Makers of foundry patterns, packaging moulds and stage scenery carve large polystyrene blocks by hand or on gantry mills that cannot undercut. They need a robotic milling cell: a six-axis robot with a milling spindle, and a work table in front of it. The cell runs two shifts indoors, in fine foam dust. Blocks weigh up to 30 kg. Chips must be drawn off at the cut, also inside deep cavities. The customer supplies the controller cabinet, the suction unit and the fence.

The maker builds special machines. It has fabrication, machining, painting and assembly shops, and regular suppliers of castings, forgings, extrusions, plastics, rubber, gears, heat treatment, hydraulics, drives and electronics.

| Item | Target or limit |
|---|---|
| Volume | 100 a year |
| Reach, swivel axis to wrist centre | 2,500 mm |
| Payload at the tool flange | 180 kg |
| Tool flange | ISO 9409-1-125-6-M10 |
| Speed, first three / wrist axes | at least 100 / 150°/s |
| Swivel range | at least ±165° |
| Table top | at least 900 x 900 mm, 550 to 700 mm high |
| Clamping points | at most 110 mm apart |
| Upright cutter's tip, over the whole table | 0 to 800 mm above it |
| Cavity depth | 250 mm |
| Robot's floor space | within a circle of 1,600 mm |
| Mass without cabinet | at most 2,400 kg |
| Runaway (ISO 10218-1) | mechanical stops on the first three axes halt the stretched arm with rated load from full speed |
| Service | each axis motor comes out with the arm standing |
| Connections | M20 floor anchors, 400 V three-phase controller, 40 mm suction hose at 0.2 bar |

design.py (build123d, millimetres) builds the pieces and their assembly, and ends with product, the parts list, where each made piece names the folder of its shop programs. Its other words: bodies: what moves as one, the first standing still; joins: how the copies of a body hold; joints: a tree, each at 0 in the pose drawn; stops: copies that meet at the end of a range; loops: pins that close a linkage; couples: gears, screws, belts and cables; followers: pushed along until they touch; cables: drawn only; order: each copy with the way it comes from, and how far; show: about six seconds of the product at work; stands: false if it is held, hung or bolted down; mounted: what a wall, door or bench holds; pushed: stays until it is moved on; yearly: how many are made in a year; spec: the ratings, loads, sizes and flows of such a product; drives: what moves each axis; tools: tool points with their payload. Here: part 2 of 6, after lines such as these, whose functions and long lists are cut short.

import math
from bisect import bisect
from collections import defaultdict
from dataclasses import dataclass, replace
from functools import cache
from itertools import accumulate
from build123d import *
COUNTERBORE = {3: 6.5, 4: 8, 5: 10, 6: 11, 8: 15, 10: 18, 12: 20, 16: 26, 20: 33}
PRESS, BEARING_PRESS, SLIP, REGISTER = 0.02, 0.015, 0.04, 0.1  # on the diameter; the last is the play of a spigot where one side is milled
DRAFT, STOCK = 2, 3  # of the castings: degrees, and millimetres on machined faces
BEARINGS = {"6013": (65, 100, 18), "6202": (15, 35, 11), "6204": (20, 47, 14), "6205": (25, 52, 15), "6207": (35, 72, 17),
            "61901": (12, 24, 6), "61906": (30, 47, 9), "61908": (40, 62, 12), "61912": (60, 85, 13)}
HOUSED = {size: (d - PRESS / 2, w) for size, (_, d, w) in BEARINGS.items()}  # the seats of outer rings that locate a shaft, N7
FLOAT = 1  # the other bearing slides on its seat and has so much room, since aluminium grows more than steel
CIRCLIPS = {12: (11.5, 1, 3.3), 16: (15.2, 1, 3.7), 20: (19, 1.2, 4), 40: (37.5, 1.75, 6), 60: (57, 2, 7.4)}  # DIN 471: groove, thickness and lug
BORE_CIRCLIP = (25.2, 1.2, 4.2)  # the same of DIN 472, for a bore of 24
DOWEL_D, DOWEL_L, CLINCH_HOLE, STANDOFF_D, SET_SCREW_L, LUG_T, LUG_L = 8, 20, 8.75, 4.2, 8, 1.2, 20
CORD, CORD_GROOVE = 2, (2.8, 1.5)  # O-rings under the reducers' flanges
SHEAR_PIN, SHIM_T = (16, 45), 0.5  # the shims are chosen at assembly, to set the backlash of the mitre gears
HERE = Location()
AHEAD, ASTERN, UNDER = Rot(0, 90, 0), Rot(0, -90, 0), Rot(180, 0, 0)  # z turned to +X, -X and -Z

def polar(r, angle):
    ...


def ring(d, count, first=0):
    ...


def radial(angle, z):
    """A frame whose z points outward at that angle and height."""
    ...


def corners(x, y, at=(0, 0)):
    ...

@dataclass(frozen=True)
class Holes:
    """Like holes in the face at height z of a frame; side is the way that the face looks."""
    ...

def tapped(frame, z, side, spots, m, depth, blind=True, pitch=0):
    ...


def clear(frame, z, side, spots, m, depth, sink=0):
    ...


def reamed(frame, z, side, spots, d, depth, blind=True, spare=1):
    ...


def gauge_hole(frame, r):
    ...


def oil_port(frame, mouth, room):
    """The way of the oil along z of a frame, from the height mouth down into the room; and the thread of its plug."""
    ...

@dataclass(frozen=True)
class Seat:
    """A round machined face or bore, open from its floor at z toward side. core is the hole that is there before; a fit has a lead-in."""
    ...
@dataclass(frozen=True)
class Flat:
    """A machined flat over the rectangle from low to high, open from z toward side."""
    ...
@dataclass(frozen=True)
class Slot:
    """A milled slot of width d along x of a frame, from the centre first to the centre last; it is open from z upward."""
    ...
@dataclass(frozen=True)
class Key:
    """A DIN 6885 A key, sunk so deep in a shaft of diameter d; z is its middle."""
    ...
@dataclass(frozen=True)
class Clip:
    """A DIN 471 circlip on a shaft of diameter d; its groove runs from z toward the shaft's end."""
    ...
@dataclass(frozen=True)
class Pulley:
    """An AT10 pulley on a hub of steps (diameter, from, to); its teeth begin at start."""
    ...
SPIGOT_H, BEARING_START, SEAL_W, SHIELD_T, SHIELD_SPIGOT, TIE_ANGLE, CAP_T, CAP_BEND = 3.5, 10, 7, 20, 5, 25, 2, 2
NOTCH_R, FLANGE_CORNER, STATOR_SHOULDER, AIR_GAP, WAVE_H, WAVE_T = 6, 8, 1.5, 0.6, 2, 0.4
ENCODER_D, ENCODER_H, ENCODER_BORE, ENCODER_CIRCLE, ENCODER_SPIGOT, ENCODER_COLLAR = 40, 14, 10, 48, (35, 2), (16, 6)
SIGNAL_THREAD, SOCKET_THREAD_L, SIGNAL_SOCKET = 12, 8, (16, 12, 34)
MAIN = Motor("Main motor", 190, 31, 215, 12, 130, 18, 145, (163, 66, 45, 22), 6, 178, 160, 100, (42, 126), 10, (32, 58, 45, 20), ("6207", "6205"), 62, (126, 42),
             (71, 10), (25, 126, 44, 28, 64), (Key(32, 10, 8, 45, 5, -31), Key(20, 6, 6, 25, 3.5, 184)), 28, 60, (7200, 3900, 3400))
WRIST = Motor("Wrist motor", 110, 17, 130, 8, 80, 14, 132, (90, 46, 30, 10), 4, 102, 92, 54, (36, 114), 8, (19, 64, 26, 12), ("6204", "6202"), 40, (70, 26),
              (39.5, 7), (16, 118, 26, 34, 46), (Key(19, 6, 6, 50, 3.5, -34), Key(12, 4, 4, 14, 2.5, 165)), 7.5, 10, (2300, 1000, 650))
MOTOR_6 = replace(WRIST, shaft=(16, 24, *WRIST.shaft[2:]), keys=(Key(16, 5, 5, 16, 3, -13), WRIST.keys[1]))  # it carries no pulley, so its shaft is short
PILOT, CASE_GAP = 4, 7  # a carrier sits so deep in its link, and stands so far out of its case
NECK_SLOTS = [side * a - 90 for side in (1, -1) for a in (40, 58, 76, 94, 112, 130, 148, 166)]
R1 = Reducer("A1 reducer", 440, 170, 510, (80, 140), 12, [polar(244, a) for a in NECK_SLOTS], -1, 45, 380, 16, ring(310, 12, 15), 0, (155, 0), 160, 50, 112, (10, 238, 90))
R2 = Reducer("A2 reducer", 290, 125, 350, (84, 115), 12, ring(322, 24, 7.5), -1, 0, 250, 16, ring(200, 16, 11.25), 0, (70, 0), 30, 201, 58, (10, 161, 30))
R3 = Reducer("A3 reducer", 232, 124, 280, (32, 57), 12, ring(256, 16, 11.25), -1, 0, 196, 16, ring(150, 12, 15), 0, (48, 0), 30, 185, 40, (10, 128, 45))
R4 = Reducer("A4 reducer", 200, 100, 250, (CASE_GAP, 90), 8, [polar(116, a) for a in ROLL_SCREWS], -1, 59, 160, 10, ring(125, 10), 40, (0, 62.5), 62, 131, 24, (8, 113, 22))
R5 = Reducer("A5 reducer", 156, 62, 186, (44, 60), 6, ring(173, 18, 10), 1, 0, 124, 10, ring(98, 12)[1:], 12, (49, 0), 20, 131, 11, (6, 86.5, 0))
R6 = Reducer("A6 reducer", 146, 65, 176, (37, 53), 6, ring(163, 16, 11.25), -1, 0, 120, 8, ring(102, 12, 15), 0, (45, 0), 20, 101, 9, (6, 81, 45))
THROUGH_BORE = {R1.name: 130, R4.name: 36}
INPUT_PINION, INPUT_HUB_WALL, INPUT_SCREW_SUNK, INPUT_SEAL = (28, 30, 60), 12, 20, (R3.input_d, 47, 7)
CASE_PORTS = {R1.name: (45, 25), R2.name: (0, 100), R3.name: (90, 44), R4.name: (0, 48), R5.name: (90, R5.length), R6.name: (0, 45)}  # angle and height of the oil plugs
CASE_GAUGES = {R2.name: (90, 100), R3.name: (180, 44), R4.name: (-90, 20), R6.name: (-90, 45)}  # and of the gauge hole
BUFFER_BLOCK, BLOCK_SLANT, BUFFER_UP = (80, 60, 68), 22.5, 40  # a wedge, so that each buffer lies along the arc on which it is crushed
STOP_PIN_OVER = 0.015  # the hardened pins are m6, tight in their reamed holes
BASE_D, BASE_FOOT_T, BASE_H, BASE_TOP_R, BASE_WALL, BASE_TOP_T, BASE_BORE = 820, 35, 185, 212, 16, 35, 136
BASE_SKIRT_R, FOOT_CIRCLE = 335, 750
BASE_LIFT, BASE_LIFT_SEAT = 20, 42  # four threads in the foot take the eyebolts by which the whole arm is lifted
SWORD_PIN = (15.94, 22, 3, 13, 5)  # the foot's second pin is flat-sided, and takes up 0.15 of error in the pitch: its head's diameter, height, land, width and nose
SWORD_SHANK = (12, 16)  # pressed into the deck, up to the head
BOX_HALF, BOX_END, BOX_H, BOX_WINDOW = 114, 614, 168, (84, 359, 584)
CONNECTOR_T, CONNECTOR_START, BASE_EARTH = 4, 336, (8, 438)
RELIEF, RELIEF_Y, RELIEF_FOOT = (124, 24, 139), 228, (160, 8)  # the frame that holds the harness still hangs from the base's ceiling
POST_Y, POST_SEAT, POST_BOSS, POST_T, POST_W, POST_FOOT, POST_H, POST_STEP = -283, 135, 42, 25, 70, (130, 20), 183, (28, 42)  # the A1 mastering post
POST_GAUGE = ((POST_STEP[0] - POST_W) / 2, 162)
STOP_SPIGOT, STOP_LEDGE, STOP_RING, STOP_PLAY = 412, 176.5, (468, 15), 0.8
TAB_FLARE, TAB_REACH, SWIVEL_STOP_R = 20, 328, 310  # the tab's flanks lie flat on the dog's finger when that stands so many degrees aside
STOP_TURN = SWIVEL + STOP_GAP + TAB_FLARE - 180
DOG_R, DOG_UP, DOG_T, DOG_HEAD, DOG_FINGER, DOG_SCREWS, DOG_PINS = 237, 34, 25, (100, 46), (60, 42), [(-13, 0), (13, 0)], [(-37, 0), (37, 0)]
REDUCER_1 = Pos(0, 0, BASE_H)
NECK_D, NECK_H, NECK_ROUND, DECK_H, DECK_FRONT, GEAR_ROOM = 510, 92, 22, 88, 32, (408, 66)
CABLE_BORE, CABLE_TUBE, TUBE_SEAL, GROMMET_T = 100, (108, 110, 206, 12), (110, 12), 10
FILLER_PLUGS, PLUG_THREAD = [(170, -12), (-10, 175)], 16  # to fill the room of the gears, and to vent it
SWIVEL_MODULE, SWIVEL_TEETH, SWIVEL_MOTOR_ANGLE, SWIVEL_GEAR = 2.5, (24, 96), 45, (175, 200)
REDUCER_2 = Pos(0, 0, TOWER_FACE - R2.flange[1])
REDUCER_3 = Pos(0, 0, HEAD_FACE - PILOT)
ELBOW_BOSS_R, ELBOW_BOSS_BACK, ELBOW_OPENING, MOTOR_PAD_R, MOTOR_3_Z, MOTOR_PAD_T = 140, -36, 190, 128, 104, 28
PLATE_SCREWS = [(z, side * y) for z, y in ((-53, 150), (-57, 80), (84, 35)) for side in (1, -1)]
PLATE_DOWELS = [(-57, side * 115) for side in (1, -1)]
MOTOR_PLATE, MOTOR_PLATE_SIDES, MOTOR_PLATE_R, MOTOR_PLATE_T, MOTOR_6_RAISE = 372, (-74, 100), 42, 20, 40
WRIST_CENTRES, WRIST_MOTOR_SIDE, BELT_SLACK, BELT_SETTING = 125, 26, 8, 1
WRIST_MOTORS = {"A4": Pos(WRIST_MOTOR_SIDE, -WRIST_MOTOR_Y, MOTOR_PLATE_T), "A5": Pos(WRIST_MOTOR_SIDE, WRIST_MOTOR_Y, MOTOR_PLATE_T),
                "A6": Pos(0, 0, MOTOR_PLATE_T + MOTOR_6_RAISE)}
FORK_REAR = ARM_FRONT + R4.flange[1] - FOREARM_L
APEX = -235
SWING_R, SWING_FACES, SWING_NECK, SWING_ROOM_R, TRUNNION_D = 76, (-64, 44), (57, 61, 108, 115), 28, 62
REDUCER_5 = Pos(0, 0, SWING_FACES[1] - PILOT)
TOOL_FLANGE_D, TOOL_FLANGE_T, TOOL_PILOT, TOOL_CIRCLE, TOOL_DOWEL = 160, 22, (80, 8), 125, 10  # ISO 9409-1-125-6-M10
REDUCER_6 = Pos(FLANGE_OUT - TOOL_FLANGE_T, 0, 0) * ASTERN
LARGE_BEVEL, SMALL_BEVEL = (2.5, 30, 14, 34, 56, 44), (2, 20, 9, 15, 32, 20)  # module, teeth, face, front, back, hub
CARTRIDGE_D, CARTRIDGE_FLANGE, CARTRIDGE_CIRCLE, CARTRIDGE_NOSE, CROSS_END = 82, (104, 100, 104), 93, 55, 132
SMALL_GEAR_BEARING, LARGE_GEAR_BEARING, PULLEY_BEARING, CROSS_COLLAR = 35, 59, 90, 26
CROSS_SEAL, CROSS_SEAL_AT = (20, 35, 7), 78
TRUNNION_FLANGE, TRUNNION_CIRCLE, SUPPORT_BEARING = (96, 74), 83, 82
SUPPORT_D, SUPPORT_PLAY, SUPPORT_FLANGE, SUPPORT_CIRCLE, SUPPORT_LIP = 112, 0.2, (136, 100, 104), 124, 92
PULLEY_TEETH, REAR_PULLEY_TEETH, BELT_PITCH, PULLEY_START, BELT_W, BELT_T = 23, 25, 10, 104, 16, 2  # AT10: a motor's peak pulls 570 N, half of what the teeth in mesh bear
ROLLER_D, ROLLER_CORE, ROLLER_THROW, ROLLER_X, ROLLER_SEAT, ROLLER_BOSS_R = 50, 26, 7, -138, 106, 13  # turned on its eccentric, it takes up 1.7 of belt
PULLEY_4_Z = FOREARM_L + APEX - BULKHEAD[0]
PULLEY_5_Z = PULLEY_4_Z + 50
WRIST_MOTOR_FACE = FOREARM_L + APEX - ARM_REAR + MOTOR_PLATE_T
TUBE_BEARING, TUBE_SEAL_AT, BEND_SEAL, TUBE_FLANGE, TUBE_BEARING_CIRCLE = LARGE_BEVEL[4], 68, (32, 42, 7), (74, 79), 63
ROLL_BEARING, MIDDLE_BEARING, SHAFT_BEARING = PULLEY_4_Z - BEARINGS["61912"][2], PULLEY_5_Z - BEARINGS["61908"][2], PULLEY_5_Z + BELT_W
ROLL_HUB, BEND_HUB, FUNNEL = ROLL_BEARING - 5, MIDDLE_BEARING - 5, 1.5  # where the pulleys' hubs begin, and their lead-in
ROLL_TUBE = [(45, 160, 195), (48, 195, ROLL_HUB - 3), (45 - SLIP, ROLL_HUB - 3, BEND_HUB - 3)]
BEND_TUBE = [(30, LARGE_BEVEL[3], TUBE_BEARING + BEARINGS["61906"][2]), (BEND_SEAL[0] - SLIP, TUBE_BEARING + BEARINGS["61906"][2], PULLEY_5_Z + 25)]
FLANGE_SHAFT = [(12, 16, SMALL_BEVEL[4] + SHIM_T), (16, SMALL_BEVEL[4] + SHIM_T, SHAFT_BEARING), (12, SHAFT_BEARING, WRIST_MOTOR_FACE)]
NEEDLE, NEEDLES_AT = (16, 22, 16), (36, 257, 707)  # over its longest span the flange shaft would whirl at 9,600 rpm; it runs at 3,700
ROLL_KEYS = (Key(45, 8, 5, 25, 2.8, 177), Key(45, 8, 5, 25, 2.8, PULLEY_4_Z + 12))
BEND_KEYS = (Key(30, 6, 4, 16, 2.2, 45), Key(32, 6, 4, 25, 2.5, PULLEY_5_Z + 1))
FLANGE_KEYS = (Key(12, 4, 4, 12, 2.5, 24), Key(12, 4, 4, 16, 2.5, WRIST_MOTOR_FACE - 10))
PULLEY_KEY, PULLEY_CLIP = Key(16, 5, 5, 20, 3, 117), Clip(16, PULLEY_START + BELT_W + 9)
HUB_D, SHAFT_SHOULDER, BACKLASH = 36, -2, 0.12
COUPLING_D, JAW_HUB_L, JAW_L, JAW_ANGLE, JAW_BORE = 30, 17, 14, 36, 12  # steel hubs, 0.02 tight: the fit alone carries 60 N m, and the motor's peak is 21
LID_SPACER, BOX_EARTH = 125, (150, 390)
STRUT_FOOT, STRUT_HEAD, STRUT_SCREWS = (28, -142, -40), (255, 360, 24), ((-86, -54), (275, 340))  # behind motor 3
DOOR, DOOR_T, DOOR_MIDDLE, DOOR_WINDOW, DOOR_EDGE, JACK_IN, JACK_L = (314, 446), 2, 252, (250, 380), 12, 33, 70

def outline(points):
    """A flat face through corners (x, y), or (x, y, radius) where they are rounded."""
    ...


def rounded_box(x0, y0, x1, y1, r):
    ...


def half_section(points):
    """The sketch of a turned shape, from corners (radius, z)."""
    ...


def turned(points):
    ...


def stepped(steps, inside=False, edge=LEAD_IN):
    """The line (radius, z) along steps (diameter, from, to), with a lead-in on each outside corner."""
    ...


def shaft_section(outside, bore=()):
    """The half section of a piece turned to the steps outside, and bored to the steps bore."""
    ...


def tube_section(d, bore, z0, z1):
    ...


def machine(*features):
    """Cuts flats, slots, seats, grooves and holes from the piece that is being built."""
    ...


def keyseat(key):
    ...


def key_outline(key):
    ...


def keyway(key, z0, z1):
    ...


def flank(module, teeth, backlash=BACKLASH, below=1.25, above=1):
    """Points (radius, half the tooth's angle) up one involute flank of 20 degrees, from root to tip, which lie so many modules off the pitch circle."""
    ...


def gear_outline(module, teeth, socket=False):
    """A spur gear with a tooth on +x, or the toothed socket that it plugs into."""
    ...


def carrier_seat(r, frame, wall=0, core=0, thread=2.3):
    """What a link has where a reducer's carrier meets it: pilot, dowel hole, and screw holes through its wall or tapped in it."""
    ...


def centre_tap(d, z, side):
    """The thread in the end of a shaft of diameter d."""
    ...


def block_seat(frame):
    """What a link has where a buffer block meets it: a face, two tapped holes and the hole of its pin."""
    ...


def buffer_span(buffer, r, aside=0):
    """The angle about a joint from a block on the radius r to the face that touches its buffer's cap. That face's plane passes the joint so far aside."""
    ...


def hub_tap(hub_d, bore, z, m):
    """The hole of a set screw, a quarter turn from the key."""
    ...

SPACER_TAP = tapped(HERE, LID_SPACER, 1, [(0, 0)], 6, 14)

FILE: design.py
@cache
def make_button_screw(length):
    """ISO 7380, M6."""
    with BuildPart() as part:
        revolve(half_section([(0, -length), (2.4, -length), (3, 0.6 - length), (3, 0), (5.25, 0), (5.25, 0.5), (4.2, 2.2), (2.4, 3.3), (0, 3.3)]), Axis.Z)
        with BuildSketch(Plane.XY.offset(3.3)):
            RegularPolygon(2, 6, major_radius=False)
        extrude(amount=-2, mode=Mode.SUBTRACT)
    return part.part


def make_set_screw(m, length=SET_SCREW_L):
    """ISO 4026, and the sealing plug of DIN 906."""
    with BuildPart() as part:
        revolve(half_section([(0, -length), (0.4 * m, -length), (m / 2, 0.1 * m - length), (m / 2, 0), (0, 0)]), Axis.Z)
        with BuildSketch():
            RegularPolygon(m / 4, 6, major_radius=False)
        extrude(amount=-0.4 * length, mode=Mode.SUBTRACT)
    return part.part


def make_filler_plug():
    """DIN 908."""
    r = PLUG_THREAD / 2
    with BuildPart() as part:
        revolve(half_section([(0, -12), (r, -12), (r, 0), (r + 2.5, 0), (r + 2.5, 3), (0, 3)]), Axis.Z)
        with BuildSketch(Plane.XY.offset(3)):
            RegularPolygon(4, 6, major_radius=False)
        extrude(amount=-7, mode=Mode.SUBTRACT)
    return part.part


def make_circlip(d):
    """DIN 471."""
    root, t, lug = CIRCLIPS[d]
    with BuildPart() as part:
        with BuildSketch():
            Circle(root / 2 + 0.6 * lug)
            with Locations(*[polar((root + lug) / 2, a) for a in (22, -22)]):
                Circle(lug / 2 + 0.1)
                Circle(0.8, mode=Mode.SUBTRACT)
            Circle(root / 2, mode=Mode.SUBTRACT)
            Rectangle(root, lug / 2, align=(Align.MIN, Align.CENTER), mode=Mode.SUBTRACT)
        extrude(amount=t)
    return part.part


def make_bore_circlip():
    """DIN 472."""
    root, t, lug = BORE_CIRCLIP
    with BuildPart() as part:
        with BuildSketch():
            Circle(root / 2)
            Circle(root / 2 - 0.6 * lug, mode=Mode.SUBTRACT)
            with Locations(*[polar((root - lug) / 2 - 0.5, a) for a in (22, -22)]):
                Circle(lug / 2)
                Circle(0.8, mode=Mode.SUBTRACT)
            Rectangle(root, lug / 2, align=(Align.MIN, Align.CENTER), mode=Mode.SUBTRACT)
        extrude(amount=t)
    return part.part


def make_wave_washer(m):
    """Four waves, 3.5 high when free; it is drawn as fitted, a little into the bearing and the seat that it presses on."""
    r, crests = BEARINGS[m.bearings[1]][1] / 2 - 0.5, (WAVE_H + 0.1 - WAVE_T, -0.1)
    wave = [(polar(r - 0.6, 45 * k)[0] + (k == 0) - (k == 4), crests[k % 2]) for k in range(5)]
    with BuildPart() as part:
        extrude(Plane.XZ * outline(wave + [(x, z + WAVE_T) for x, z in wave[::-1]]), r + 1, both=True)
        revolve(tube_section(2 * r, 1.64 * r, -1, WAVE_H + 1), Axis.Z, mode=Mode.INTERSECT)
    return part.part


def make_earth_lug():
    """Its barrel points along x."""
    with BuildPart() as part:
        with BuildSketch():
            Circle(6)
            Rectangle(LUG_L / 2 + 2, 5, align=(Align.MIN, Align.CENTER))
            Circle(3.2, mode=Mode.SUBTRACT)
        extrude(amount=LUG_T)
        add(Pos(LUG_L / 2, 0, 3.2) * AHEAD * Solid.make_cylinder(3, LUG_L / 2))
    return part.part


def make_jack_screw():
    """ISO 4017, M16."""
    with BuildPart() as part:
        with BuildSketch():
            RegularPolygon(12, 6, major_radius=False)
        extrude(amount=10)
        revolve(half_section([(0, -JACK_L), (7.4, -JACK_L), (8, 0.6 - JACK_L), (8, 0), (0, 0)]), Axis.Z)
    return part.part


def make_nut(m, flats, high, collar=0):
    """ISO 4032, or ISO 7040 with the collar of its nylon ring."""
    with BuildPart() as part:
        with BuildSketch():
            RegularPolygon(flats / 2, 6, major_radius=False)
            Circle(m / 2, mode=Mode.SUBTRACT)
        extrude(amount=high)
        if collar:
            revolve(tube_section(flats - 1, m, high, high + collar), Axis.Z)
    return part.part


def make_ring(d, bore, z0, z1):
    """Washers, bushes, seals and stand-offs."""
    with BuildPart() as part:
        revolve(tube_section(d, bore, z0, z1), Axis.Z)
    return part.part


def make_lid_spacer():
    with BuildPart() as part:
        with BuildSketch():
            RegularPolygon(5, 6, major_radius=False)
        extrude(amount=LID_SPACER)
        Cylinder(3, 6, align=(Align.CENTER, Align.CENTER, Align.MAX))
        machine(SPACER_TAP)
    return part.part


def make_clinch_nut():
    with BuildPart() as part:
        revolve(half_section([(3, -0.9), (CLINCH_HOLE / 2, -0.9), (CLINCH_HOLE / 2, 0), (5.5, 0), (5.5, 4), (3, 4)]), Axis.Z)
    return part.part


def make_dowel(d, length=DOWEL_L):
    """ISO 2338."""
    with BuildPart() as part:
        revolve(half_section([(0, 0), *stepped([(d, 0, length)], edge=d / 10), (0, length)]), Axis.Z)
    return part.part


def make_stop_pin(d, length):
    """ISO 8734, hardened and ground."""
    return make_dowel(d + STOP_PIN_OVER, length)


def make_sword_pin():
    """A locating pin whose head bears only on two lands, toward +y and -y."""
    (d, length), (head, high, land, wide, nose) = SWORD_SHANK, SWORD_PIN
    right = [(land / 2, -head / 2), (wide / 2, 0), (land / 2, head / 2)]
    with BuildPart() as part:
        extrude(outline(right + [(-x, y) for x, y in right[::-1]]), high)
        revolve(half_section([(0, 0), (head / 2, 0), (head / 2, high - nose), (head / 2 - 1.5, high), (0, high)]), Axis.Z, mode=Mode.INTERSECT)
        revolve(half_section([(0, -length), *stepped([(d + PRESS, -length, 0)]), (0, 0)]), Axis.Z)
    return part.part


def make_key(w, h, length):
    with BuildPart() as part:
        extrude(key_outline(Key(0, w, h, length, 0, 0)), h)
    return part.part


def make_o_ring(r):
    with BuildPart() as part:
        Torus((r.cord_d + CORD) / 2, CORD / 2)
    return part.part


def make_bearing_ring(size, outer):
    """The row of balls is a ridge on the outer ring that runs in the inner ring's groove."""
    bore, d, w = BEARINGS[size]
    play = 0.05 * outer
    land, groove = ((bore + share * (d - bore)) / 2 + play for share in (0.32, 0.25))
    race = [(land, 0), (land, 0.38 * w + play), (groove, 0.38 * w + play), (groove, 0.62 * w - play), (land, 0.62 * w - play), (land, w)]
    with BuildPart() as part:
        revolve(half_section([*race, *[((d if outer else bore) / 2, z) for z in (w, 0)]]), Axis.Z)
    return part.part


# ======== Servo motors

def motor_corners(m):
    """A square with a channel at each corner for the fixing screws."""
    a, b = m.square / 2, m.square / 2 - m.notch
    quarter = [(a, b, 2), (b, b, NOTCH_R), (b, a, 2)]
    return [(c * x - s * y, s * x + c * y, r) for c, s in ((1, 0), (0, 1), (-1, 0), (0, -1)) for x, y, r in quarter]


def motor_outline(m):
    return outline(motor_corners(m))


def motor_flange_cuts(m):
    d, w = HOUSED[m.bearings[0]]
    return [Seat(HERE, BEARING_START, 1, d, w, fit=True), Seat(HERE, -SPIGOT_H, 1, m.seal_d, BEARING_START + SPIGOT_H, fit=True),
            Holes(HERE, m.flange, 1, m.bolts, m.bolt + 2, m.flange), clear(HERE, 0, -1, m.ties, m.tie, m.flange, m.tie + 1)]


def make_motor_flange(m):
    with BuildPart() as part:
        with BuildSketch():
            RectangleRounded(m.square, m.square, FLANGE_CORNER)
        extrude(amount=m.flange)
        revolve(shaft_section([(m.spigot - REGISTER, -SPIGOT_H, 2)]), Axis.Z)
        revolve(shaft_section([(m.register - REGISTER, 2, m.bearing_end)]), Axis.Z)
        machine(*motor_flange_cuts(m))
    return part.part


def power_tap(m):
    return tapped(Pos(0, 0, m.socket[1]) * AHEAD, m.square / 2, 1, [(0, 0)], m.socket[0], (m.square - m.stator_d) / 2 + 2, blind=False, pitch=1.5)


def signal_tap(m):
    return tapped(Pos(0, 0, m.housing_end + SHIELD_T / 2) * AHEAD, m.square / 2, 1, [(0, 0)], SIGNAL_THREAD, SOCKET_THREAD_L + 2, pitch=1)


def housing_taps(m):
    return [tapped(HERE, z, side, m.ties, m.tie, 3 * m.tie) for z, side in ((m.flange, -1), (m.housing_end, 1))]


def housing_bore(m):
    """The line of its bore; the stator's shoulder keeps its corner."""
    front, rear = (stepped([step], inside=True) for step in ((m.register, m.flange, m.stack[0]), (m.stator_d, m.stack[0], m.housing_end)))
    return [*front[:2], (m.register / 2, m.stack[0]), (m.stator_d / 2, m.stack[0]), *rear[2:]]


def make_motor_housing(m):
    with BuildPart() as part:
        extrude(Pos(0, 0, m.flange) * motor_outline(m), m.housing_end - m.flange)
        revolve(half_section([(0, m.flange), *housing_bore(m), (0, m.housing_end)]), Axis.Z, mode=Mode.SUBTRACT)
        machine(power_tap(m), *housing_taps(m))
    return part.part


def shield_cuts(m):
    """From the front, from the rear, and the way of the encoder's lead. The shield has sunk screws of its own, so the brake holds with the cap off."""
    _, d, w = BEARINGS[m.bearings[1]]
    front, deep, seat = m.rear_bearing, SHIELD_T + SHIELD_SPIGOT, w + WAVE_H
    return ([Seat(HERE, front + seat, -1, d, seat, fit=True), Holes(HERE, front, -1, [(m.lead_hole[0], 0)], m.lead_hole[1], deep)],
            [tapped(HERE, m.shield_end, 1, m.brake_screws, 4, 11), Seat(HERE, front + seat, 1, m.passage, deep - seat, fit=True),
             clear(HERE, m.shield_end, 1, m.ties, m.tie, SHIELD_T, m.tie + 1), tapped(HERE, m.shield_end, 1, m.cap_screws, m.tie, 2 * m.tie)],
            [signal_tap(m), Holes(signal_tap(m).frame, m.square / 2, 1, [(0, 0)], 6, m.square / 2 - m.lead_hole[0], blind=True)])


def make_motor_shield(m):
    with BuildPart() as part:
        extrude(Pos(0, 0, m.housing_end) * motor_outline(m), SHIELD_T)
        revolve(shaft_section([(m.stator_d - REGISTER, m.rear_bearing, m.housing_end + 2)]), Axis.Z)
        for cuts in shield_cuts(m):
            machine(*cuts)
    return part.part


def motor_shaft_steps(m):
    (end_d, end_l, rotor_seat, brake_seat), (start, end) = m.shaft, m.stack
    front, rear = (BEARINGS[size][0] for size in m.bearings)
    shield = m.rear_bearing
    return [(end_d + PRESS / 2, -end_l, SHAFT_SHOULDER), (front + PRESS / 2, SHAFT_SHOULDER, m.bearing_end), (front + 7, m.bearing_end, start - 6), (rotor_seat + 7, start - 6, start),
            (rotor_seat + 2 * PRESS, start, end), (rear + 6, end, shield), (rear + PRESS / 2, shield, m.shield_end - 2), (brake_seat + PRESS / 2, m.shield_end - 2, m.brake_end),
            (ENCODER_BORE - SLIP, m.brake_end, m.brake_end + ENCODER_H + 10)]


def drive_tap(m):
    return centre_tap(m.shaft[0], -m.shaft[1], -1)


def make_shaft(steps, keys, bore=0, *cuts):
    with BuildPart() as part:
        revolve(half_section(stepped(steps) + [(bore / 2, steps[-1][2]), (bore / 2, steps[0][1])]), Axis.Z)
        for key in keys:
            keyseat(key)
        machine(*cuts)
    return part.part


NEEDLE_SEATS = [reamed(HERE, BEND_TUBE[0][1], -1, [(0, 0)], NEEDLE[1], NEEDLES_AT[1] + NEEDLE[2] - BEND_TUBE[0][1]),
                reamed(HERE, BEND_TUBE[-1][2], 1, [(0, 0)], NEEDLE[1], BEND_TUBE[-1][2] - NEEDLES_AT[2])]
SHAFT_BEARING_SEAT = Seat(HERE, SHAFT_BEARING, 1, BEARINGS["61901"][1], BEND_TUBE[-1][2] - SHAFT_BEARING, fit=True)
BORE_GROOVE = Seat(HERE, SHAFT_BEARING + BEARINGS["61901"][2], 1, BORE_CIRCLIP[0], BORE_CIRCLIP[1] + 0.1)


def cap_line(m, inside):
    """The cap from its rim to the nub over the shaft's end, inside or outside."""
    (d, high, nub_d, nub), t = m.cap, CAP_T * inside
    convex, concave = CAP_BEND + CAP_T - t, CAP_BEND + t
    return [(m.square / 2, CAP_T - t), (d / 2 - t, CAP_T - t, concave), (d / 2 - t, high - t, convex + 2), (nub_d / 2 - t, high - t, concave),
            (nub_d / 2 - t, high + nub - t, convex), (0, high + nub - t)]


def cap_holes(m):
    return clear(HERE, CAP_T, 1, m.cap_screws, m.tie, CAP_T)


def make_motor_cap(m):
    with BuildPart() as part:
        revolve(half_section(cap_line(m, False) + cap_line(m, True)[::-1]), Axis.Z)
        machine(cap_holes(m))
    return part.part


def make_stator(m):
    (start, end), r, bore = m.stack, (m.stator_d - REGISTER) / 2, m.rotor_d / 2 + AIR_GAP
    with BuildPart() as part:
        revolve(half_section([(bore, start), (bore + 2, start), (bore + 2, start - m.winding, 3), (r - 5, start - m.winding, 3), (r - 5, start), (r, start), (r, end),
                              (r - 5, end), (r - 5, end + m.winding, 3), (bore + 2, end + m.winding, 3), (bore + 2, end), (bore, end)]), Axis.Z)
    return part.part


def make_rotor(m):
    with BuildPart() as part:
        with BuildSketch(Plane.XY.offset(m.stack[0])):
            Circle(m.rotor_d / 2)
            Circle(m.shaft[2] / 2, mode=Mode.SUBTRACT)
            with PolarLocations(m.rotor_d / 2, 8):  # the gaps between eight magnets
                Rectangle(6, 3, mode=Mode.SUBTRACT)
        extrude(amount=m.stack[1] - m.stack[0])
    return part.part


def brake_holes(m):
    return clear(HERE, m.brake_end, 1, m.brake_screws, 4, m.brake[1], 5), tapped(HERE, m.brake_end, 1, ring(ENCODER_CIRCLE, 2, 90), 3, 7)


def make_brake(m):
    """Its spigot centres it in the shield, and its recess centres the encoder."""
    z, r, bore, (recess, deep) = m.shield_end, m.brake[0] / 2, m.shaft[3] / 2 + 7.3, ENCODER_SPIGOT
    with BuildPart() as part:
        revolve(half_section([(bore, z), (r, z), (r, m.brake_end), (bore, m.brake_end), (bore, z + 10.2), (r - 10, z + 10.2), (r - 10, z + 4.8), (bore, z + 4.8)]), Axis.Z)
        revolve(half_section([(bore, z - 3), *stepped([(m.passage - SLIP, z - 3, z + 1)]), (bore, z + 1)]), Axis.Z)
        machine(*brake_holes(m), Seat(HERE, m.brake_end - deep - 0.3, 1, recess, deep + 0.3, fit=True))
    return part.part


def make_brake_disc(m):
    """Its hub lies between a shoulder of the shaft and a circlip."""
    z, r, bore, hub = m.shield_end, m.brake[0] / 2 - 11, (m.shaft[3] + SLIP + PRESS) / 2, m.shaft[3] / 2 + 7
    with BuildPart() as part:
        revolve(half_section([(bore, z - 2), (hub, z - 2), (hub, z + 5), (r, z + 5), (r, z + 10), (hub, z + 10), (hub, m.clip.z), (bore, m.clip.z)]), Axis.Z)
        keyway(m.keys[1], z - 2, m.clip.z)
    return part.part


ENCODER_HOLES = clear(HERE, 3, 1, ring(ENCODER_CIRCLE, 2, 90), 3, 3)
ENCODER_TAP = hub_tap(ENCODER_COLLAR[0], ENCODER_BORE, ENCODER_H + ENCODER_COLLAR[1] / 2, 3)


def make_encoder():
    r = ENCODER_D / 2
    with BuildPart() as part:
        revolve(half_section([(8.1, 0), (r + 8, 0), (r + 8, 3), (r, 3), (r, ENCODER_H), (8.1, ENCODER_H), (8.1, 8.3), (16, 8.3), (16, 5.7), (8.1, 5.7)]), Axis.Z)
        revolve(tube_section(ENCODER_SPIGOT[0] - SLIP, ENCODER_SPIGOT[0] - 5, -ENCODER_SPIGOT[1], 0), Axis.Z)
        machine(ENCODER_HOLES)
    return part.part


def make_encoder_disc():
    """Its hub stops on a shoulder of the shaft."""
    bore, hub, end = ENCODER_BORE / 2, ENCODER_COLLAR[0] / 2, ENCODER_H + ENCODER_COLLAR[1]
    with BuildPart() as part:
        revolve(half_section([(bore, 0), (hub, 0), (hub, 6), (15.5, 6), (15.5, 8), (hub, 8), (hub, end), (bore, end)]), Axis.Z)
        machine(ENCODER_TAP)
    return part.part


def make_angled_socket(thread, d, high, reach):
    """A motor's socket with its mating plug, which points along x."""
    with BuildPart() as part:
        revolve(half_section([(0, -SOCKET_THREAD_L), (thread / 2, -SOCKET_THREAD_L), (thread / 2, 0), (d / 2, 0), (d / 2, high + d / 2, 3), (0, high + d / 2)]), Axis.Z)
        add(Pos(0, 0, high) * AHEAD * turned([(0, 0), (d / 2 - 2, 0), (d / 2 - 2, reach / 2), (d / 2 - 1, reach / 2), (d / 2 - 1, reach, 2), (0, reach)]))
    return part.part


# ======== Reducers

def case_holes(r):
    return clear(HERE, r.flange[r.case_side > 0], r.case_side, r.case_spots, r.case_screw, r.flange[1] - r.flange[0], r.case_sink)


def carrier_holes(r):
    if r.carrier_sink:
        return clear(HERE, r.length - 2, 1, r.carrier_spots, r.carrier_screw, r.length - 2, r.carrier_sink)
    return tapped(HERE, 0, -1, r.carrier_spots, r.carrier_screw, 2 * r.carrier_screw)


def disc_room(r):
    """The pin ring: its radius, and where it begins and ends."""
    return r.carrier_d / 2 + min(12, (r.body_d - r.carrier_d) / 2 - 7), 0.32 * r.length, 0.68 * r.length


def case_ports(r):
    """Two oil ports, opposite each other: in the rim, or in the end of reducer 5, whose rim lies in the fork."""
    angle, z = CASE_PORTS[r.name]
    if r is R5:
        return [cut for a in (angle, angle + 180) for cut in oil_port(Pos(*polar((r.body_d + r.carrier_d) / 4, a)), z, disc_room(r)[2] - 1)]
    return [cut for a in (angle, angle + 180) for cut in oil_port(radial(a, z), (r.flange_d if z > r.flange[0] else r.body_d) / 2, r.carrier_d / 2 - 1)]


DOG_SEAT = Pos(0, -DOG_R, DOG_UP) * Rot(90, 0, 0)  # on reducer 1's case
DOG_SEAT_CUTS = [tapped(DOG_SEAT, 0, 1, DOG_SCREWS, 12, 26), reamed(DOG_SEAT, 0, 1, DOG_PINS, SHEAR_PIN[0], SHEAR_PIN[1] - DOG_T + 1)]


def case_gauge(r):
    """That of reducer 1 lies in line with the hole of the mastering post."""
    frame = Pos(POST_GAUGE[0], 0, POST_SEAT + POST_GAUGE[1] - BASE_H) * Rot(90, 0, 0) if r is R1 else radial(*CASE_GAUGES[r.name])
    return gauge_hole(frame, r.flange_d / 2)


def make_reducer_case(r):
    bore, (pins, z0, z1), (f0, f1) = (r.carrier_d - r.play) / 2 + 0.07, disc_room(r), r.flange
    pilot = (r.body_d - r.play) / 2
    front = [(pilot, CASE_GAP), (pilot, f0)] if f0 > CASE_GAP else []
    with BuildPart() as part:
        revolve(half_section([(bore, CASE_GAP), *front, (r.flange_d / 2, f0, 1), (r.flange_d / 2, f1, 1), (pilot, f1), (pilot, r.length, 1),
                              (bore, r.length), (bore, z1), (pins, z1), (pins, z0), (bore, z0)]), Axis.Z)
        groove = r.cord_d + CORD
        revolve(tube_section(groove + CORD_GROOVE[0], groove - CORD_GROOVE[0], *sorted((r.seat, r.seat + r.case_side * CORD_GROOVE[1]))), Axis.Z, mode=Mode.SUBTRACT)
        machine(case_holes(r), *case_ports(r), *([] if r is R5 else [case_gauge(r)]),
                Holes(HERE, r.seat, -r.case_side, [r.case_pin_at], r.case_pin[0], r.case_pin_l / 2, blind=True))
        if r is R1:
            extrude(DOG_SEAT * rounded_box(-DOG_HEAD[0] / 2, -DOG_HEAD[1] / 2, DOG_HEAD[0] / 2, DOG_HEAD[1] / 2, 4), pilot - DOG_R - 8)
            machine(*DOG_SEAT_CUTS)
            with BuildSketch(Plane.XY.offset(f0)):  # the screws' pockets open to the outside of the neck
                with Locations(*[Rot(0, 0, a) * Pos(r.flange_d / 2, 0) for a in NECK_SLOTS]):
                    Rectangle(20, COUNTERBORE[r.case_screw] - 1)
            extrude(amount=r.case_sink, mode=Mode.SUBTRACT)
    return part.part


MOTOR_3_FACE = MOTOR_3_Z - REDUCER_3.position.Z  # in reducer 3's frame
INPUT_SCREW = clear(HERE, INPUT_PINION[1], -1, [(0, 0)], drive_tap(MAIN).d, MOTOR_3_FACE - MAIN.shaft[1] - INPUT_PINION[1], INPUT_SCREW_SUNK)
INPUT_SEAL_AT = R3.length - 2 - INPUT_SEAL[2]

def input_steps(r):
    """The input of a reducer from its inner end: journal, pinion or eccentrics, journal, and what drives it."""
    d, start = r.input_d, 20 if r is R1 else 10
    if r is R3:
        hub = MOTOR_3_FACE - MAIN.shaft[1] - INPUT_HUB_WALL
        return [INPUT_PINION, (d, INPUT_PINION[2], hub), (PINION_HUB[0], hub, MOTOR_3_FACE + SHAFT_SHOULDER)]
    motor, bevel, pulley_seat = -REDUCER_2.position.Z, REDUCER_6.position.X, PULLEY_START - REDUCER_5.position.Z
    socket, shoulder = motor - MAIN.shaft[1] - 6, bevel - SMALL_GEAR_BEARING - BEARINGS["6204"][2]
    outer = {"A1": [(d, start + 24, SWIVEL_GEAR[0])], "A2": [(d, start + 24, socket), (PINION_RIM[0] + 15, socket, motor + PINION_RIM[2] + 1)],
             "A4": [(d, start + 24, ROLL_TUBE[0][2] - APEX + FORK_REAR)],
             "A5": [(d, start + 24, pulley_seat), (PULLEY_KEY.d + PRESS / 2, pulley_seat, CROSS_END - REDUCER_5.position.Z)],
             "A6": [(d, start + 24, r.length), (CROSS_COLLAR, r.length, shoulder), (d + PRESS / 2, shoulder, bevel - FLANGE_SHAFT[0][2]),
                    (FLANGE_SHAFT[0][0] + PRESS / 2, bevel - FLANGE_SHAFT[0][2], bevel - FLANGE_SHAFT[0][1])]}
    return [(d, start, start + 8), (d + 12, start + 8, start + 24), *outer[r.name[:2]]]


def make_reducer_carrier(r):
    edge, (pins, z0, z1), end = (r.carrier_d - r.play) / 2, disc_room(r), r.length - 2
    middle, steps = (z0 + z1) / 2, [(d + 0.1, a, b) for d, a, b in input_steps(r) if a < end]
    discs = [(edge, z0 + 0.1), (pins - 0.5, z0 + 0.1), (pins - 0.5, middle - 1), (edge, middle - 1), (edge, middle + 1), (pins - 0.5, middle + 1), (pins - 0.5, z1 - 0.1), (edge, z1 - 0.1)]
    with BuildPart() as part:
        revolve(half_section([(0, 0), (edge, 0, 1), *discs, (edge, end), (0, end)]), Axis.Z)
        for d, a, b in steps:
            revolve(tube_section(d, 0, a - 0.1, b + 0.1), Axis.Z, mode=Mode.SUBTRACT)
        if r.name in THROUGH_BORE:
            revolve(tube_section(THROUGH_BORE[r.name], 0, 0, end), Axis.Z, mode=Mode.SUBTRACT)
        machine(carrier_holes(r), Holes(HERE, 0, -1, [r.dowel], DOWEL_D, DOWEL_L / 2, blind=True))
        if r is R3:
            machine(Seat(HERE, INPUT_SEAL_AT, 1, *INPUT_SEAL[1:], fit=True))
    return part.part


def input_key(r):
    """The key on the shaft end of the inputs of reducers 5 and 6."""
    key, end = (PULLEY_KEY, PULLEY_KEY.z - REDUCER_5.position.Z) if r is R5 else (FLANGE_KEYS[0], REDUCER_6.position.X - FLANGE_KEYS[0].z)
    return Key(key.d, key.w, key.h, key.length, key.sunk, end)


def make_reducer_input(r):
    steps = input_steps(r)
    end = steps[-1][2]
    with BuildPart() as part:
        revolve(shaft_section(steps), Axis.Z)
        if r is R1:
            extrude(Pos(0, 0, SWIVEL_GEAR[0]) * gear_outline(SWIVEL_MODULE, SWIVEL_TEETH[1]), SWIVEL_GEAR[1] - SWIVEL_GEAR[0])
        if r.name in THROUGH_BORE:
            revolve(tube_section(THROUGH_BORE[r.name], 0, 0, SWIVEL_GEAR[1]), Axis.Z, mode=Mode.SUBTRACT)
        if r is R2:  # the motor's pinion plugs into these teeth, which lie in the reducer's oil and take up what the two are out of line
            extrude(Pos(0, 0, steps[-1][1] + 5) * gear_outline(SWIVEL_MODULE, SWIVEL_TEETH[0], socket=True), end - steps[-1][1], mode=Mode.SUBTRACT)
        if r is R3:
            floor = MOTOR_3_FACE - MAIN.shaft[1] - 1
            machine(Seat(HERE, floor, 1, PINION_BORE[0][0], end - floor, fit=True), INPUT_SCREW)
            keyway(MAIN.keys[0], floor, end)
        if r is R4:
            deep = ROLL_TUBE[0][2] - ROLL_TUBE[0][1] + 1
            machine(Seat(HERE, end - deep, 1, ROLL_TUBE[0][0], deep, fit=True))
            keyway(ROLL_KEYS[0], end - deep, end)
        if r in (R5, R6):
            keyseat(input_key(r))
        if r is R5:
            machine(Clip(PULLEY_CLIP.d, PULLEY_CLIP.z - REDUCER_5.position.Z), centre_tap(PULLEY_KEY.d, end, 1))
    return part.part


# ======== Gears, shafts and belts

PINION_RIM = (SWIVEL_MODULE * (SWIVEL_TEETH[0] + 2), SWIVEL_GEAR[0] - R1.flange[1] - DECK_H - 2, SWIVEL_GEAR[1] - R1.flange[1] - DECK_H + 1)  # in motor 1's frame
PINION_HUB = (MAIN.shaft[0] + 18, PINION_RIM[2], SHAFT_SHOULDER)
PINION_BORE = [(MAIN.shaft[0] - PRESS / 2, PINION_RIM[1], SHAFT_SHOULDER)]
PINION_TAP = hub_tap(PINION_HUB[0], MAIN.shaft[0], SHAFT_SHOULDER - 11, 8)


def make_a1_pinion():
    (_, start, end), (hub_d, *hub) = PINION_RIM, PINION_HUB
    with BuildPart() as part:
        extrude(Pos(0, 0, start) * gear_outline(SWIVEL_MODULE, SWIVEL_TEETH[0]), end - start)
        revolve(tube_section(hub_d, 0, *hub), Axis.Z)
        revolve(half_section([(0, start), *stepped(PINION_BORE, inside=True), (0, SHAFT_SHOULDER)]), Axis.Z, mode=Mode.SUBTRACT)
        keyway(MAIN.keys[0], start, SHAFT_SHOULDER)
        machine(PINION_TAP)
    return part.part


def make_mitre_gear(sizes, key):
    """A straight mitre gear; its apex is the origin."""
    module, teeth, face, front, back, hub = sizes
    lean = math.sqrt(0.5)
    cone = module * teeth / 2 / lean
    small, side = 1 - face / cone, flank(module, teeth / lean, 0.2)
    side = [(side[0][0] - 1, side[0][1]), *side]
    place = lambda r, a: Vector(lean * polar(r, a)[0], polar(r, a)[1], lean * (2 * cone - polar(r, a)[0]))
    up, down = [place(r, -a) for r, a in side], [place(r, a) for r, a in side[::-1]]
    section = lambda f: Wire([Edge.make_line(f * up[0], f * up[1]), Edge.make_spline([f * p for p in up[1:]]), Edge.make_line(f * up[-1], f * down[0]),
                              Edge.make_spline([f * p for p in down[:-1]]), Edge.make_line(f * down[-2], f * down[-1]), Edge.make_line(f * down[-1], f * up[0])])
    tooth, root = Solid.make_loft([section(small), section(1)], ruled=True), place(side[1][0], 0)
    toe, heel = root * (small - 0.01), root * 1.01
    with BuildPart() as part:
        revolve(half_section([(key.d / 2, front), (toe.X - max(front - toe.Z, 0.5), front), (toe.X, toe.Z), (heel.X, heel.Z), (heel.X - 2, heel.Z + 2), (hub / 2, heel.Z + 2),
                              (hub / 2, back - 1), (key.d / 2 + 2.5, back), (key.d / 2, back)]), Axis.Z)
        add([Rot(0, 0, 360 * k / teeth) * tooth for k in range(teeth)])
        keyway(key, 0, back)
    return part.part


PULLEY_TAP = centre_tap(PULLEY_KEY.d, CROSS_END, 1)


def gear_bearing(large):
    return LARGE_GEAR_BEARING if large else SMALL_GEAR_BEARING


def cross_shaft_steps(large):
    bearing = gear_bearing(large)
    gear = [(BEND_TUBE[0][0] + PRESS, BEND_TUBE[0][1], LARGE_BEVEL[4]), (BEND_TUBE[0][0] + 5, LARGE_BEVEL[4], bearing - 1)] if large else [(FLANGE_SHAFT[0][0] + PRESS, *FLANGE_SHAFT[0][1:])]
    return [*gear, (CROSS_COLLAR, gear[-1][2], bearing), (BEARINGS["6204"][0] + PRESS / 2, bearing, PULLEY_START), (PULLEY_KEY.d + PRESS / 2, PULLEY_START, CROSS_END)]


def cross_shaft_keys(large):
    return (BEND_KEYS if large else FLANGE_KEYS)[0], PULLEY_KEY


def pressed_ends(steps):
    """Steps whose front end is oversize for what is pressed on it, and the flange shaft's rear end too."""
    front, rear = BEARING_PRESS if steps is BEND_TUBE else PRESS, PRESS / 2 * (steps is FLANGE_SHAFT)
    return [(d + front * (k == 0) + rear * (k == len(steps) - 1), a, b) for k, (d, a, b) in enumerate(steps)]


def cross_bore(start):
    """The seats of a cross shaft's two bearings, and of the seal between them."""
    d, w = HOUSED["6204"]
    return [(d, start, start + w), (CROSS_SEAL[1], start + w, PULLEY_BEARING), (d, PULLEY_BEARING, PULLEY_BEARING + w)]


CARTRIDGE_STEPS = [(CARTRIDGE_D - REGISTER, LARGE_GEAR_BEARING, CARTRIDGE_FLANGE[1]), CARTRIDGE_FLANGE]
LONG_CARTRIDGE_STEPS = [(CARTRIDGE_NOSE, SMALL_GEAR_BEARING, LARGE_GEAR_BEARING), *CARTRIDGE_STEPS]
CARTRIDGE_HOLES = clear(HERE, CARTRIDGE_FLANGE[2], 1, ring(CARTRIDGE_CIRCLE, 4, 45), 5, CARTRIDGE_FLANGE[2] - CARTRIDGE_FLANGE[1])
TUBE_CARTRIDGE_STEPS = [(CARTRIDGE_D - REGISTER, TUBE_BEARING, TUBE_FLANGE[0]), (CARTRIDGE_FLANGE[0], *TUBE_FLANGE)]
TUBE_CARTRIDGE_BORE = [(HOUSED["61906"][0], TUBE_BEARING, BEND_TUBE[0][2]), (BEND_SEAL[1], BEND_TUBE[0][2], TUBE_FLANGE[1])]
TUBE_CARTRIDGE_HOLES = clear(HERE, TUBE_FLANGE[1], 1, CARTRIDGE_HOLES.spots, 5, TUBE_FLANGE[1] - TUBE_FLANGE[0])
TUBE_BEARING_TAPS = tapped(HERE, TUBE_BEARING, -1, ring(TUBE_BEARING_CIRCLE, 3, 60), 6, 12)
TRUNNION_STEPS = [(TRUNNION_D - REGISTER, SMALL_GEAR_BEARING, -SWING_FACES[0]), (TRUNNION_FLANGE[0], -SWING_FACES[0], TRUNNION_FLANGE[1]), (72, TRUNNION_FLANGE[1], SUPPORT_BEARING - FLOAT),
                  (BEARINGS["6013"][0] - SLIP / 2, SUPPORT_BEARING - FLOAT, PULLEY_START)]
TRUNNION_HOLES = clear(HERE, TRUNNION_FLANGE[1], 1, ring(TRUNNION_CIRCLE, 6, 30), 5, TRUNNION_FLANGE[1] + SWING_FACES[0])
SUPPORT_STEPS = [(SUPPORT_D - SUPPORT_PLAY, SUPPORT_BEARING, SUPPORT_FLANGE[1]), SUPPORT_FLANGE]
SUPPORT_BORE = [(BEARINGS["6013"][1] - PRESS, SUPPORT_BEARING, SUPPORT_FLANGE[1]), (SUPPORT_LIP, *SUPPORT_FLANGE[1:])]
SUPPORT_HOLES = [clear(HERE, SUPPORT_FLANGE[2], 1, ring(SUPPORT_CIRCLE, 8, 22.5), 5, SUPPORT_FLANGE[2] - SUPPORT_FLANGE[1]),
                 tapped(HERE, SUPPORT_FLANGE[2], 1, ring(SUPPORT_CIRCLE, 2, 90), 5, SUPPORT_FLANGE[2] - SUPPORT_FLANGE[1], blind=False)]


def make_bearing_sleeve(steps, bore, *holes):
    with BuildPart() as part:
        revolve(shaft_section(steps, bore), Axis.Z)
        machine(*holes)
    return part.part


def shim_outline():
    return pierced(Face(Wire.make_circle(CARTRIDGE_FLANGE[0] / 2)), (CARTRIDGE_D + 0.5, [(0, 0)]), (CARTRIDGE_HOLES.d, CARTRIDGE_HOLES.spots))


def pulley_d(teeth):
    return round(teeth * BELT_PITCH / math.pi - 1.82, 1)


def make_pulley(p):
    d, end, (z0, z1) = pulley_d(p.teeth), p.start + BELT_W + 2, (p.hub[0][1], p.hub[-1][2])
    with BuildPart() as part:
        with BuildSketch(Plane.XY.offset(p.start)):
            Circle(d / 2)
            with PolarLocations(d / 2, p.teeth):
                Rectangle(BELT_PITCH / 2, BELT_PITCH / 2, mode=Mode.SUBTRACT)
        extrude(amount=end - p.start)
        for step_d, *span in p.hub + [(d + 6, z, z + 1) for z in (p.start - 1, end)] * p.flanged:
            revolve(tube_section(step_d, 0, *span), Axis.Z)
        revolve(tube_section(p.key.d, 0, z0, z1), Axis.Z, mode=Mode.SUBTRACT)
        keyway(p.key, z0, z1)
        machine(*p.cuts)
        if p.funnel:
            revolve(half_section([(0, z0), (p.key.d / 2 + p.funnel, z0), (p.key.d / 2, z0 + p.funnel), (0, z0 + p.funnel)]), Axis.Z, mode=Mode.SUBTRACT)
        else:
            machine(tapped(HERE, end + p.flanged, 1, ring(d - 14, 2), 5, 10))
    return part.part


HUB_TAP = hub_tap(HUB_D, WRIST.shaft[0], -14, 6)


def motor_pulley(mate):
    """It is drawn on to the shoulder, with all of its teeth over the shaft, and passes through its motor's slot in the plate."""
    start = mate.start - WRIST_MOTOR_FACE
    return Pulley(mate.teeth, WRIST.keys[0], [(HUB_D, start, SHAFT_SHOULDER)], start, cuts=(HUB_TAP,))


# Of each pair only one pulley has flanges, so that the belt slides off the other
FLANGED_PULLEY, PLAIN_PULLEY = (Pulley(PULLEY_TEETH, PULLEY_KEY, [(CROSS_COLLAR, PULLEY_START, PULLEY_CLIP.z)], PULLEY_START + 6, flanged) for flanged in (True, False))
# The rear pulleys stay in the arm: the roll pulley on a bearing in the bulkhead, and the bend pulley on a bearing in the roll pulley
ROLL_CLIP, BEND_CLIP = (Clip(d, z - Clip(d, 0).width) for d, z in ((BEARINGS["61912"][0], ROLL_BEARING), (BEARINGS["61908"][0], MIDDLE_BEARING)))
ROLL_PULLEY = Pulley(REAR_PULLEY_TEETH, ROLL_KEYS[1], [(ROLL_CLIP.d + PRESS, ROLL_HUB, PULLEY_4_Z), (ROLL_CLIP.d + 6, PULLEY_4_Z, PULLEY_5_Z)], PULLEY_5_Z - BELT_W - 4, True,
                     (ROLL_CLIP, Seat(HERE, BEND_HUB - 2, 1, BEARINGS["61908"][1] - 6, PULLEY_5_Z - BEND_HUB + 2),
                      Seat(HERE, MIDDLE_BEARING, 1, BEARINGS["61908"][1] - PRESS, BEARINGS["61908"][2], fit=True)), FUNNEL)
BEND_PULLEY = Pulley(REAR_PULLEY_TEETH, BEND_KEYS[1], [(BEND_CLIP.d + PRESS, BEND_HUB, PULLEY_5_Z), (BEND_CLIP.d + 6, PULLEY_5_Z, PULLEY_5_Z + BELT_W + 5)], PULLEY_5_Z + 2, True,
                     (BEND_CLIP,), FUNNEL)
MOTOR_PULLEYS = {"A4": motor_pulley(ROLL_PULLEY), "A5": motor_pulley(BEND_PULLEY)}


def make_belt(teeth, centres):
    """The back of a belt from the origin along -x; its teeth lie in the pulleys' grooves."""
    with BuildPart() as part:
        with BuildSketch():
            with Locations((-centres / 2, 0)):
                SlotCenterToCenter(centres, pulley_d(teeth) + 2 * BELT_T)
                SlotCenterToCenter(centres, pulley_d(teeth), mode=Mode.SUBTRACT)
        extrude(amount=BELT_W)
    return part.part


ROLLER_AT, ROLLER_SPAN = Pos(ROLLER_X, (pulley_d(PULLEY_TEETH) - ROLLER_D) / 2, 0), (PLAIN_PULLEY.start, PLAIN_PULLEY.start + BELT_W + 2)
ECCENTRIC_HOLE = clear(HERE, ROLLER_SPAN[1], 1, [(0, ROLLER_THROW)], 6, ROLLER_SPAN[1] - ROLLER_SEAT)


def make_eccentric():
    """The hub of a tension roller, with a hole for the pin spanner that turns it."""
    with BuildPart() as part:
        revolve(tube_section(ROLLER_CORE - 0.1, 0, ROLLER_SPAN[0] - 0.5, ROLLER_SPAN[1]), Axis.Z)
        add(Pos(0, ROLLER_THROW, ROLLER_SEAT) * Solid.make_cylinder(ROLLER_BOSS_R - 2, ROLLER_SPAN[0] - 0.1 - ROLLER_SEAT))
        machine(ECCENTRIC_HOLE, Holes(HERE, ROLLER_SPAN[1], 1, [(0, -ROLLER_THROW)], 4, 6, blind=True))
    return part.part


# The jaw coupling of motor 6, in the motor's frame: the shaft's hub, the spider, and the motor's hub
SHAFT_END, SHAFT_NOSE = (z - WRIST_MOTOR_FACE - MOTOR_6_RAISE for z in (FLANGE_SHAFT[-1][2], BORE_GROOVE.z))
COUPLING_TAP = hub_tap(COUPLING_D, MOTOR_6.shaft[0], MOTOR_6.keys[0].z, 6)


def jaws(middles, angle, z, high, bore=JAW_BORE + 3):
    """Sectors of the coupling's rim, angle wide."""
    sector = Solid.revolve(tube_section(COUPLING_D - 2, bore, z, z + high), angle, Axis.Z)
    return [Rot(0, 0, a - angle / 2) * sector for a in middles]


def make_coupling_hub():
    """Its nose holds the inner ring of the flange shaft's bearing, and it passes through the bend pulley."""
    key = FLANGE_KEYS[1]
    with BuildPart() as part:
        revolve(shaft_section([(key.d + 3.6, SHAFT_NOSE, SHAFT_END - JAW_HUB_L), (COUPLING_D, SHAFT_END - JAW_HUB_L, SHAFT_END)], [(key.d - PRESS / 2, SHAFT_NOSE, SHAFT_END)]), Axis.Z)
        keyway(key, SHAFT_NOSE, SHAFT_END)
        add(jaws((0, 120, 240), JAW_ANGLE, SHAFT_END - 1, JAW_L + 1))
    return part.part


def make_coupling_spider():
    """It fills the room between the hubs, and keeps the jaws' tips off them."""
    with BuildPart() as part:
        revolve(tube_section(JAW_BORE + 2.6, JAW_BORE - 6, SHAFT_END, -MOTOR_6.shaft[1]), Axis.Z)
        add(jaws(range(30, 360, 60), 60 - JAW_ANGLE, SHAFT_END, -MOTOR_6.shaft[1] - SHAFT_END, JAW_BORE))
    return part.part


def make_coupling():
    key, end = MOTOR_6.keys[0], -MOTOR_6.shaft[1]
    with BuildPart() as part:
        revolve(shaft_section([(COUPLING_D, end, SHAFT_SHOULDER)], [(key.d - PRESS / 2, end, SHAFT_SHOULDER)]), Axis.Z)
        keyway(key, end, SHAFT_SHOULDER)
        add(jaws((60, 180, 300), JAW_ANGLE, end - JAW_L, JAW_L + 1))
        machine(COUPLING_TAP)
    return part.part


def outboard(at):
    """The frame of a belted motor, with x pointing away from the forearm's axis."""
    return at * Rot(0, 0, math.degrees(math.atan2(at.position.Y, at.position.X)))


PLATE_HOLES = [clear(HERE, MOTOR_PLATE_T, 1, PLATE_SCREWS, 8, MOTOR_PLATE_T), reamed(HERE, MOTOR_PLATE_T, 1, PLATE_DOWELS, DOWEL_D, MOTOR_PLATE_T, blind=False)]
MOTOR_SLOTS = [Slot(outboard(WRIST_MOTORS[axis]), -MOTOR_PLATE_T, WRIST.spigot + REGISTER, -BELT_SLACK, BELT_SETTING, MOTOR_PLATE_T) for axis in MOTOR_PULLEYS]
MOTOR_6_SEAT = Seat(HERE, 0, 1, WRIST.spigot, MOTOR_PLATE_T + MOTOR_6_RAISE, fit=True)
MOTOR_TAPS = {axis: tapped(at, 0, 1, WRIST.bolts, WRIST.bolt, MOTOR_PLATE_T, blind=axis == "A6") for axis, at in WRIST_MOTORS.items()}
STRUT_FOOT_TAPS = tapped(Pos(0, 0, MOTOR_PLATE_T / 2) * AHEAD, MOTOR_PLATE_SIDES[1], 1, [(0, y) for y in STRUT_SCREWS[0]], 8, 15)


def motor_plate_outlines():
    half = WRIST.square / 2
    return rounded_box(MOTOR_PLATE_SIDES[0], -MOTOR_PLATE / 2, MOTOR_PLATE_SIDES[1], MOTOR_PLATE / 2, MOTOR_PLATE_R), rounded_box(-half, -half, half, half, FLANGE_CORNER)


def make_motor_plate():
    plate, pad = motor_plate_outlines()
    with BuildPart() as part:
        extrude(plate, MOTOR_PLATE_T)
        extrude(pad, MOTOR_PLATE_T + MOTOR_6_RAISE)
        machine(*PLATE_HOLES, *MOTOR_SLOTS, MOTOR_6_SEAT, *MOTOR_TAPS.values(), STRUT_FOOT_TAPS)
    return part.part


CABLE_TUBE_STEPS = [(TUBE_SEAL[0] - REGISTER, -CABLE_TUBE[2], 20 - CABLE_TUBE[2]), (CABLE_TUBE[1], 20 - CABLE_TUBE[2], 0), (CABLE_TUBE[0] + 5 * PRESS, 0, CABLE_TUBE[3])]
TOOL_FLANGE_STEPS = [(TOOL_FLANGE_D, -TOOL_FLANGE_T, PILOT)]
TOOL_FLANGE_BORE = [(TOOL_PILOT[0], -TOOL_FLANGE_T, TOOL_PILOT[1] - TOOL_FLANGE_T), (30, TOOL_PILOT[1] - TOOL_FLANGE_T, 0), (R6.carrier_d, 0, PILOT)]
TOOL_FLANGE_HOLES = [clear(HERE, -TOOL_FLANGE_T, -1, R6.carrier_spots, R6.carrier_screw, TOOL_FLANGE_T, 9),
                     tapped(HERE, -TOOL_FLANGE_T, -1, ring(TOOL_CIRCLE, 6), 10, 15), reamed(HERE, -TOOL_FLANGE_T, -1, [(0, TOOL_CIRCLE / 2)], TOOL_DOWEL, DOWEL_L / 2 + 1)]
TOOL_FLANGE_PINS = [reamed(HERE, 0, 1, [R6.dowel], DOWEL_D, DOWEL_L / 2 + 1, spare=0), gauge_hole(radial(-90, -TOOL_FLANGE_T / 2), TOOL_FLANGE_D / 2)]


def make_tool_flange():
    with BuildPart() as part:
        revolve(shaft_section(TOOL_FLANGE_STEPS, TOOL_FLANGE_BORE), Axis.Z)
        machine(*TOOL_FLANGE_HOLES, *TOOL_FLANGE_PINS)
    return part.part


# ======== Castings. Each has its skin and its room as cast, and a list of what is machined

BOX_SCREWS = corners(BOX_HALF - 15, 105, (0, (CONNECTOR_START + BOX_END) / 2))
POST_SCREWS = [(side * (POST_FOOT[0] / 2 - 14), POST_Y) for side in (1, -1)]
POST_DOWELS = [(side * 20, POST_Y) for side in (1, -1)]
FOOT_PINS, FOOT_PIN_IN = ring(FOOT_CIRCLE, 2), 20  # so far they stand in the deck
SWIVEL_STOP = STOP_TURN + TAB_FLARE + buffer_span("Swivel buffer", SWIVEL_STOP_R, DOG_FINGER[0] / 2)  # from the rear to each block
SWIVEL_SEATS = [Rot(0, 0, 90 + side * SWIVEL_STOP) * Pos(SWIVEL_STOP_R, 0, STOP_LEDGE + STOP_RING[1] / 2 - BUFFER_UP) for side in (1, -1)]
BASE_UNDERSIDE = [Seat(HERE, 0, -1, BASE_D + 10, STOCK + 1, 2 * (BASE_SKIRT_R - 30)),
                  Flat(HERE, 0, -1, (-BOX_HALF - 12, BASE_SKIRT_R - 50), (BOX_HALF + 12, BOX_END + 12), STOCK + 1),
                  Seat(HERE, BASE_H - BASE_TOP_T, -1, 350, STOCK + 1, BASE_BORE - 10),
                  reamed(HERE, 0, -1, FOOT_PINS, SHEAR_PIN[0], SHEAR_PIN[1] - FOOT_PIN_IN + 1)]
FOOT_HOLES = clear(HERE, BASE_FOOT_T + STOCK, 1, ring(FOOT_CIRCLE, 8, 22.5), 20, BASE_FOOT_T + STOCK, STOCK)
BASE_TOPSIDE = [Seat(REDUCER_1, PILOT, 1, 2 * BASE_TOP_R + 10, STOCK + 1, BASE_BORE - 10), *carrier_seat(R1, REDUCER_1, BASE_TOP_T, BASE_BORE - 10),
                Flat(HERE, BOX_H, 1, (-BOX_HALF - 8, CONNECTOR_START - 4), (BOX_HALF + 8, BOX_END + 8), STOCK + 1),
                Flat(HERE, POST_SEAT, 1, (-POST_FOOT[0] / 2 - 12, POST_Y - 28), (POST_FOOT[0] / 2 + 12, POST_Y + 24), STOCK + 1),
                FOOT_HOLES, tapped(HERE, BOX_H, 1, BOX_SCREWS, 6, 12), tapped(HERE, POST_SEAT, 1, POST_SCREWS, 8, 18),
                reamed(HERE, POST_SEAT, 1, POST_DOWELS, DOWEL_D, DOWEL_L / 2)]
BASE_STOPS = [block_seat(seat) for seat in SWIVEL_SEATS]
BASE_LIFTS = tapped(HERE, BASE_FOOT_T, 1, ring(FOOT_CIRCLE, 4, 45), BASE_LIFT, BASE_FOOT_T, blind=False)
BASE_LIFT_SEATS = [Seat(at, 0, 1, BASE_LIFT_SEAT, STOCK + 1) for at in BASE_LIFTS.mouths()]


def drafted_block(half, y0, y1, root, top, r):
    grow = (top - root) * math.tan(math.radians(DRAFT))
    return Solid.make_loft([Pos(0, 0, z) * rounded_box(-half - g, y0 - g, half + g, y1 + g, r + g).outer_wire() for z, g in ((root, grow), (top, 0))], ruled=True)


BASE_FOOT, BASE_TOP, BASE_CEILING = BASE_FOOT_T + STOCK, BASE_H + PILOT + STOCK, BASE_H - BASE_TOP_T - STOCK  # as cast
RELIEF_SCREWS = [(side * (RELIEF_FOOT[0] / 2 - 9), RELIEF_Y) for side in (1, -1)]
RELIEF_TAPS = tapped(HERE, BASE_CEILING, -1, RELIEF_SCREWS, 6, 14)
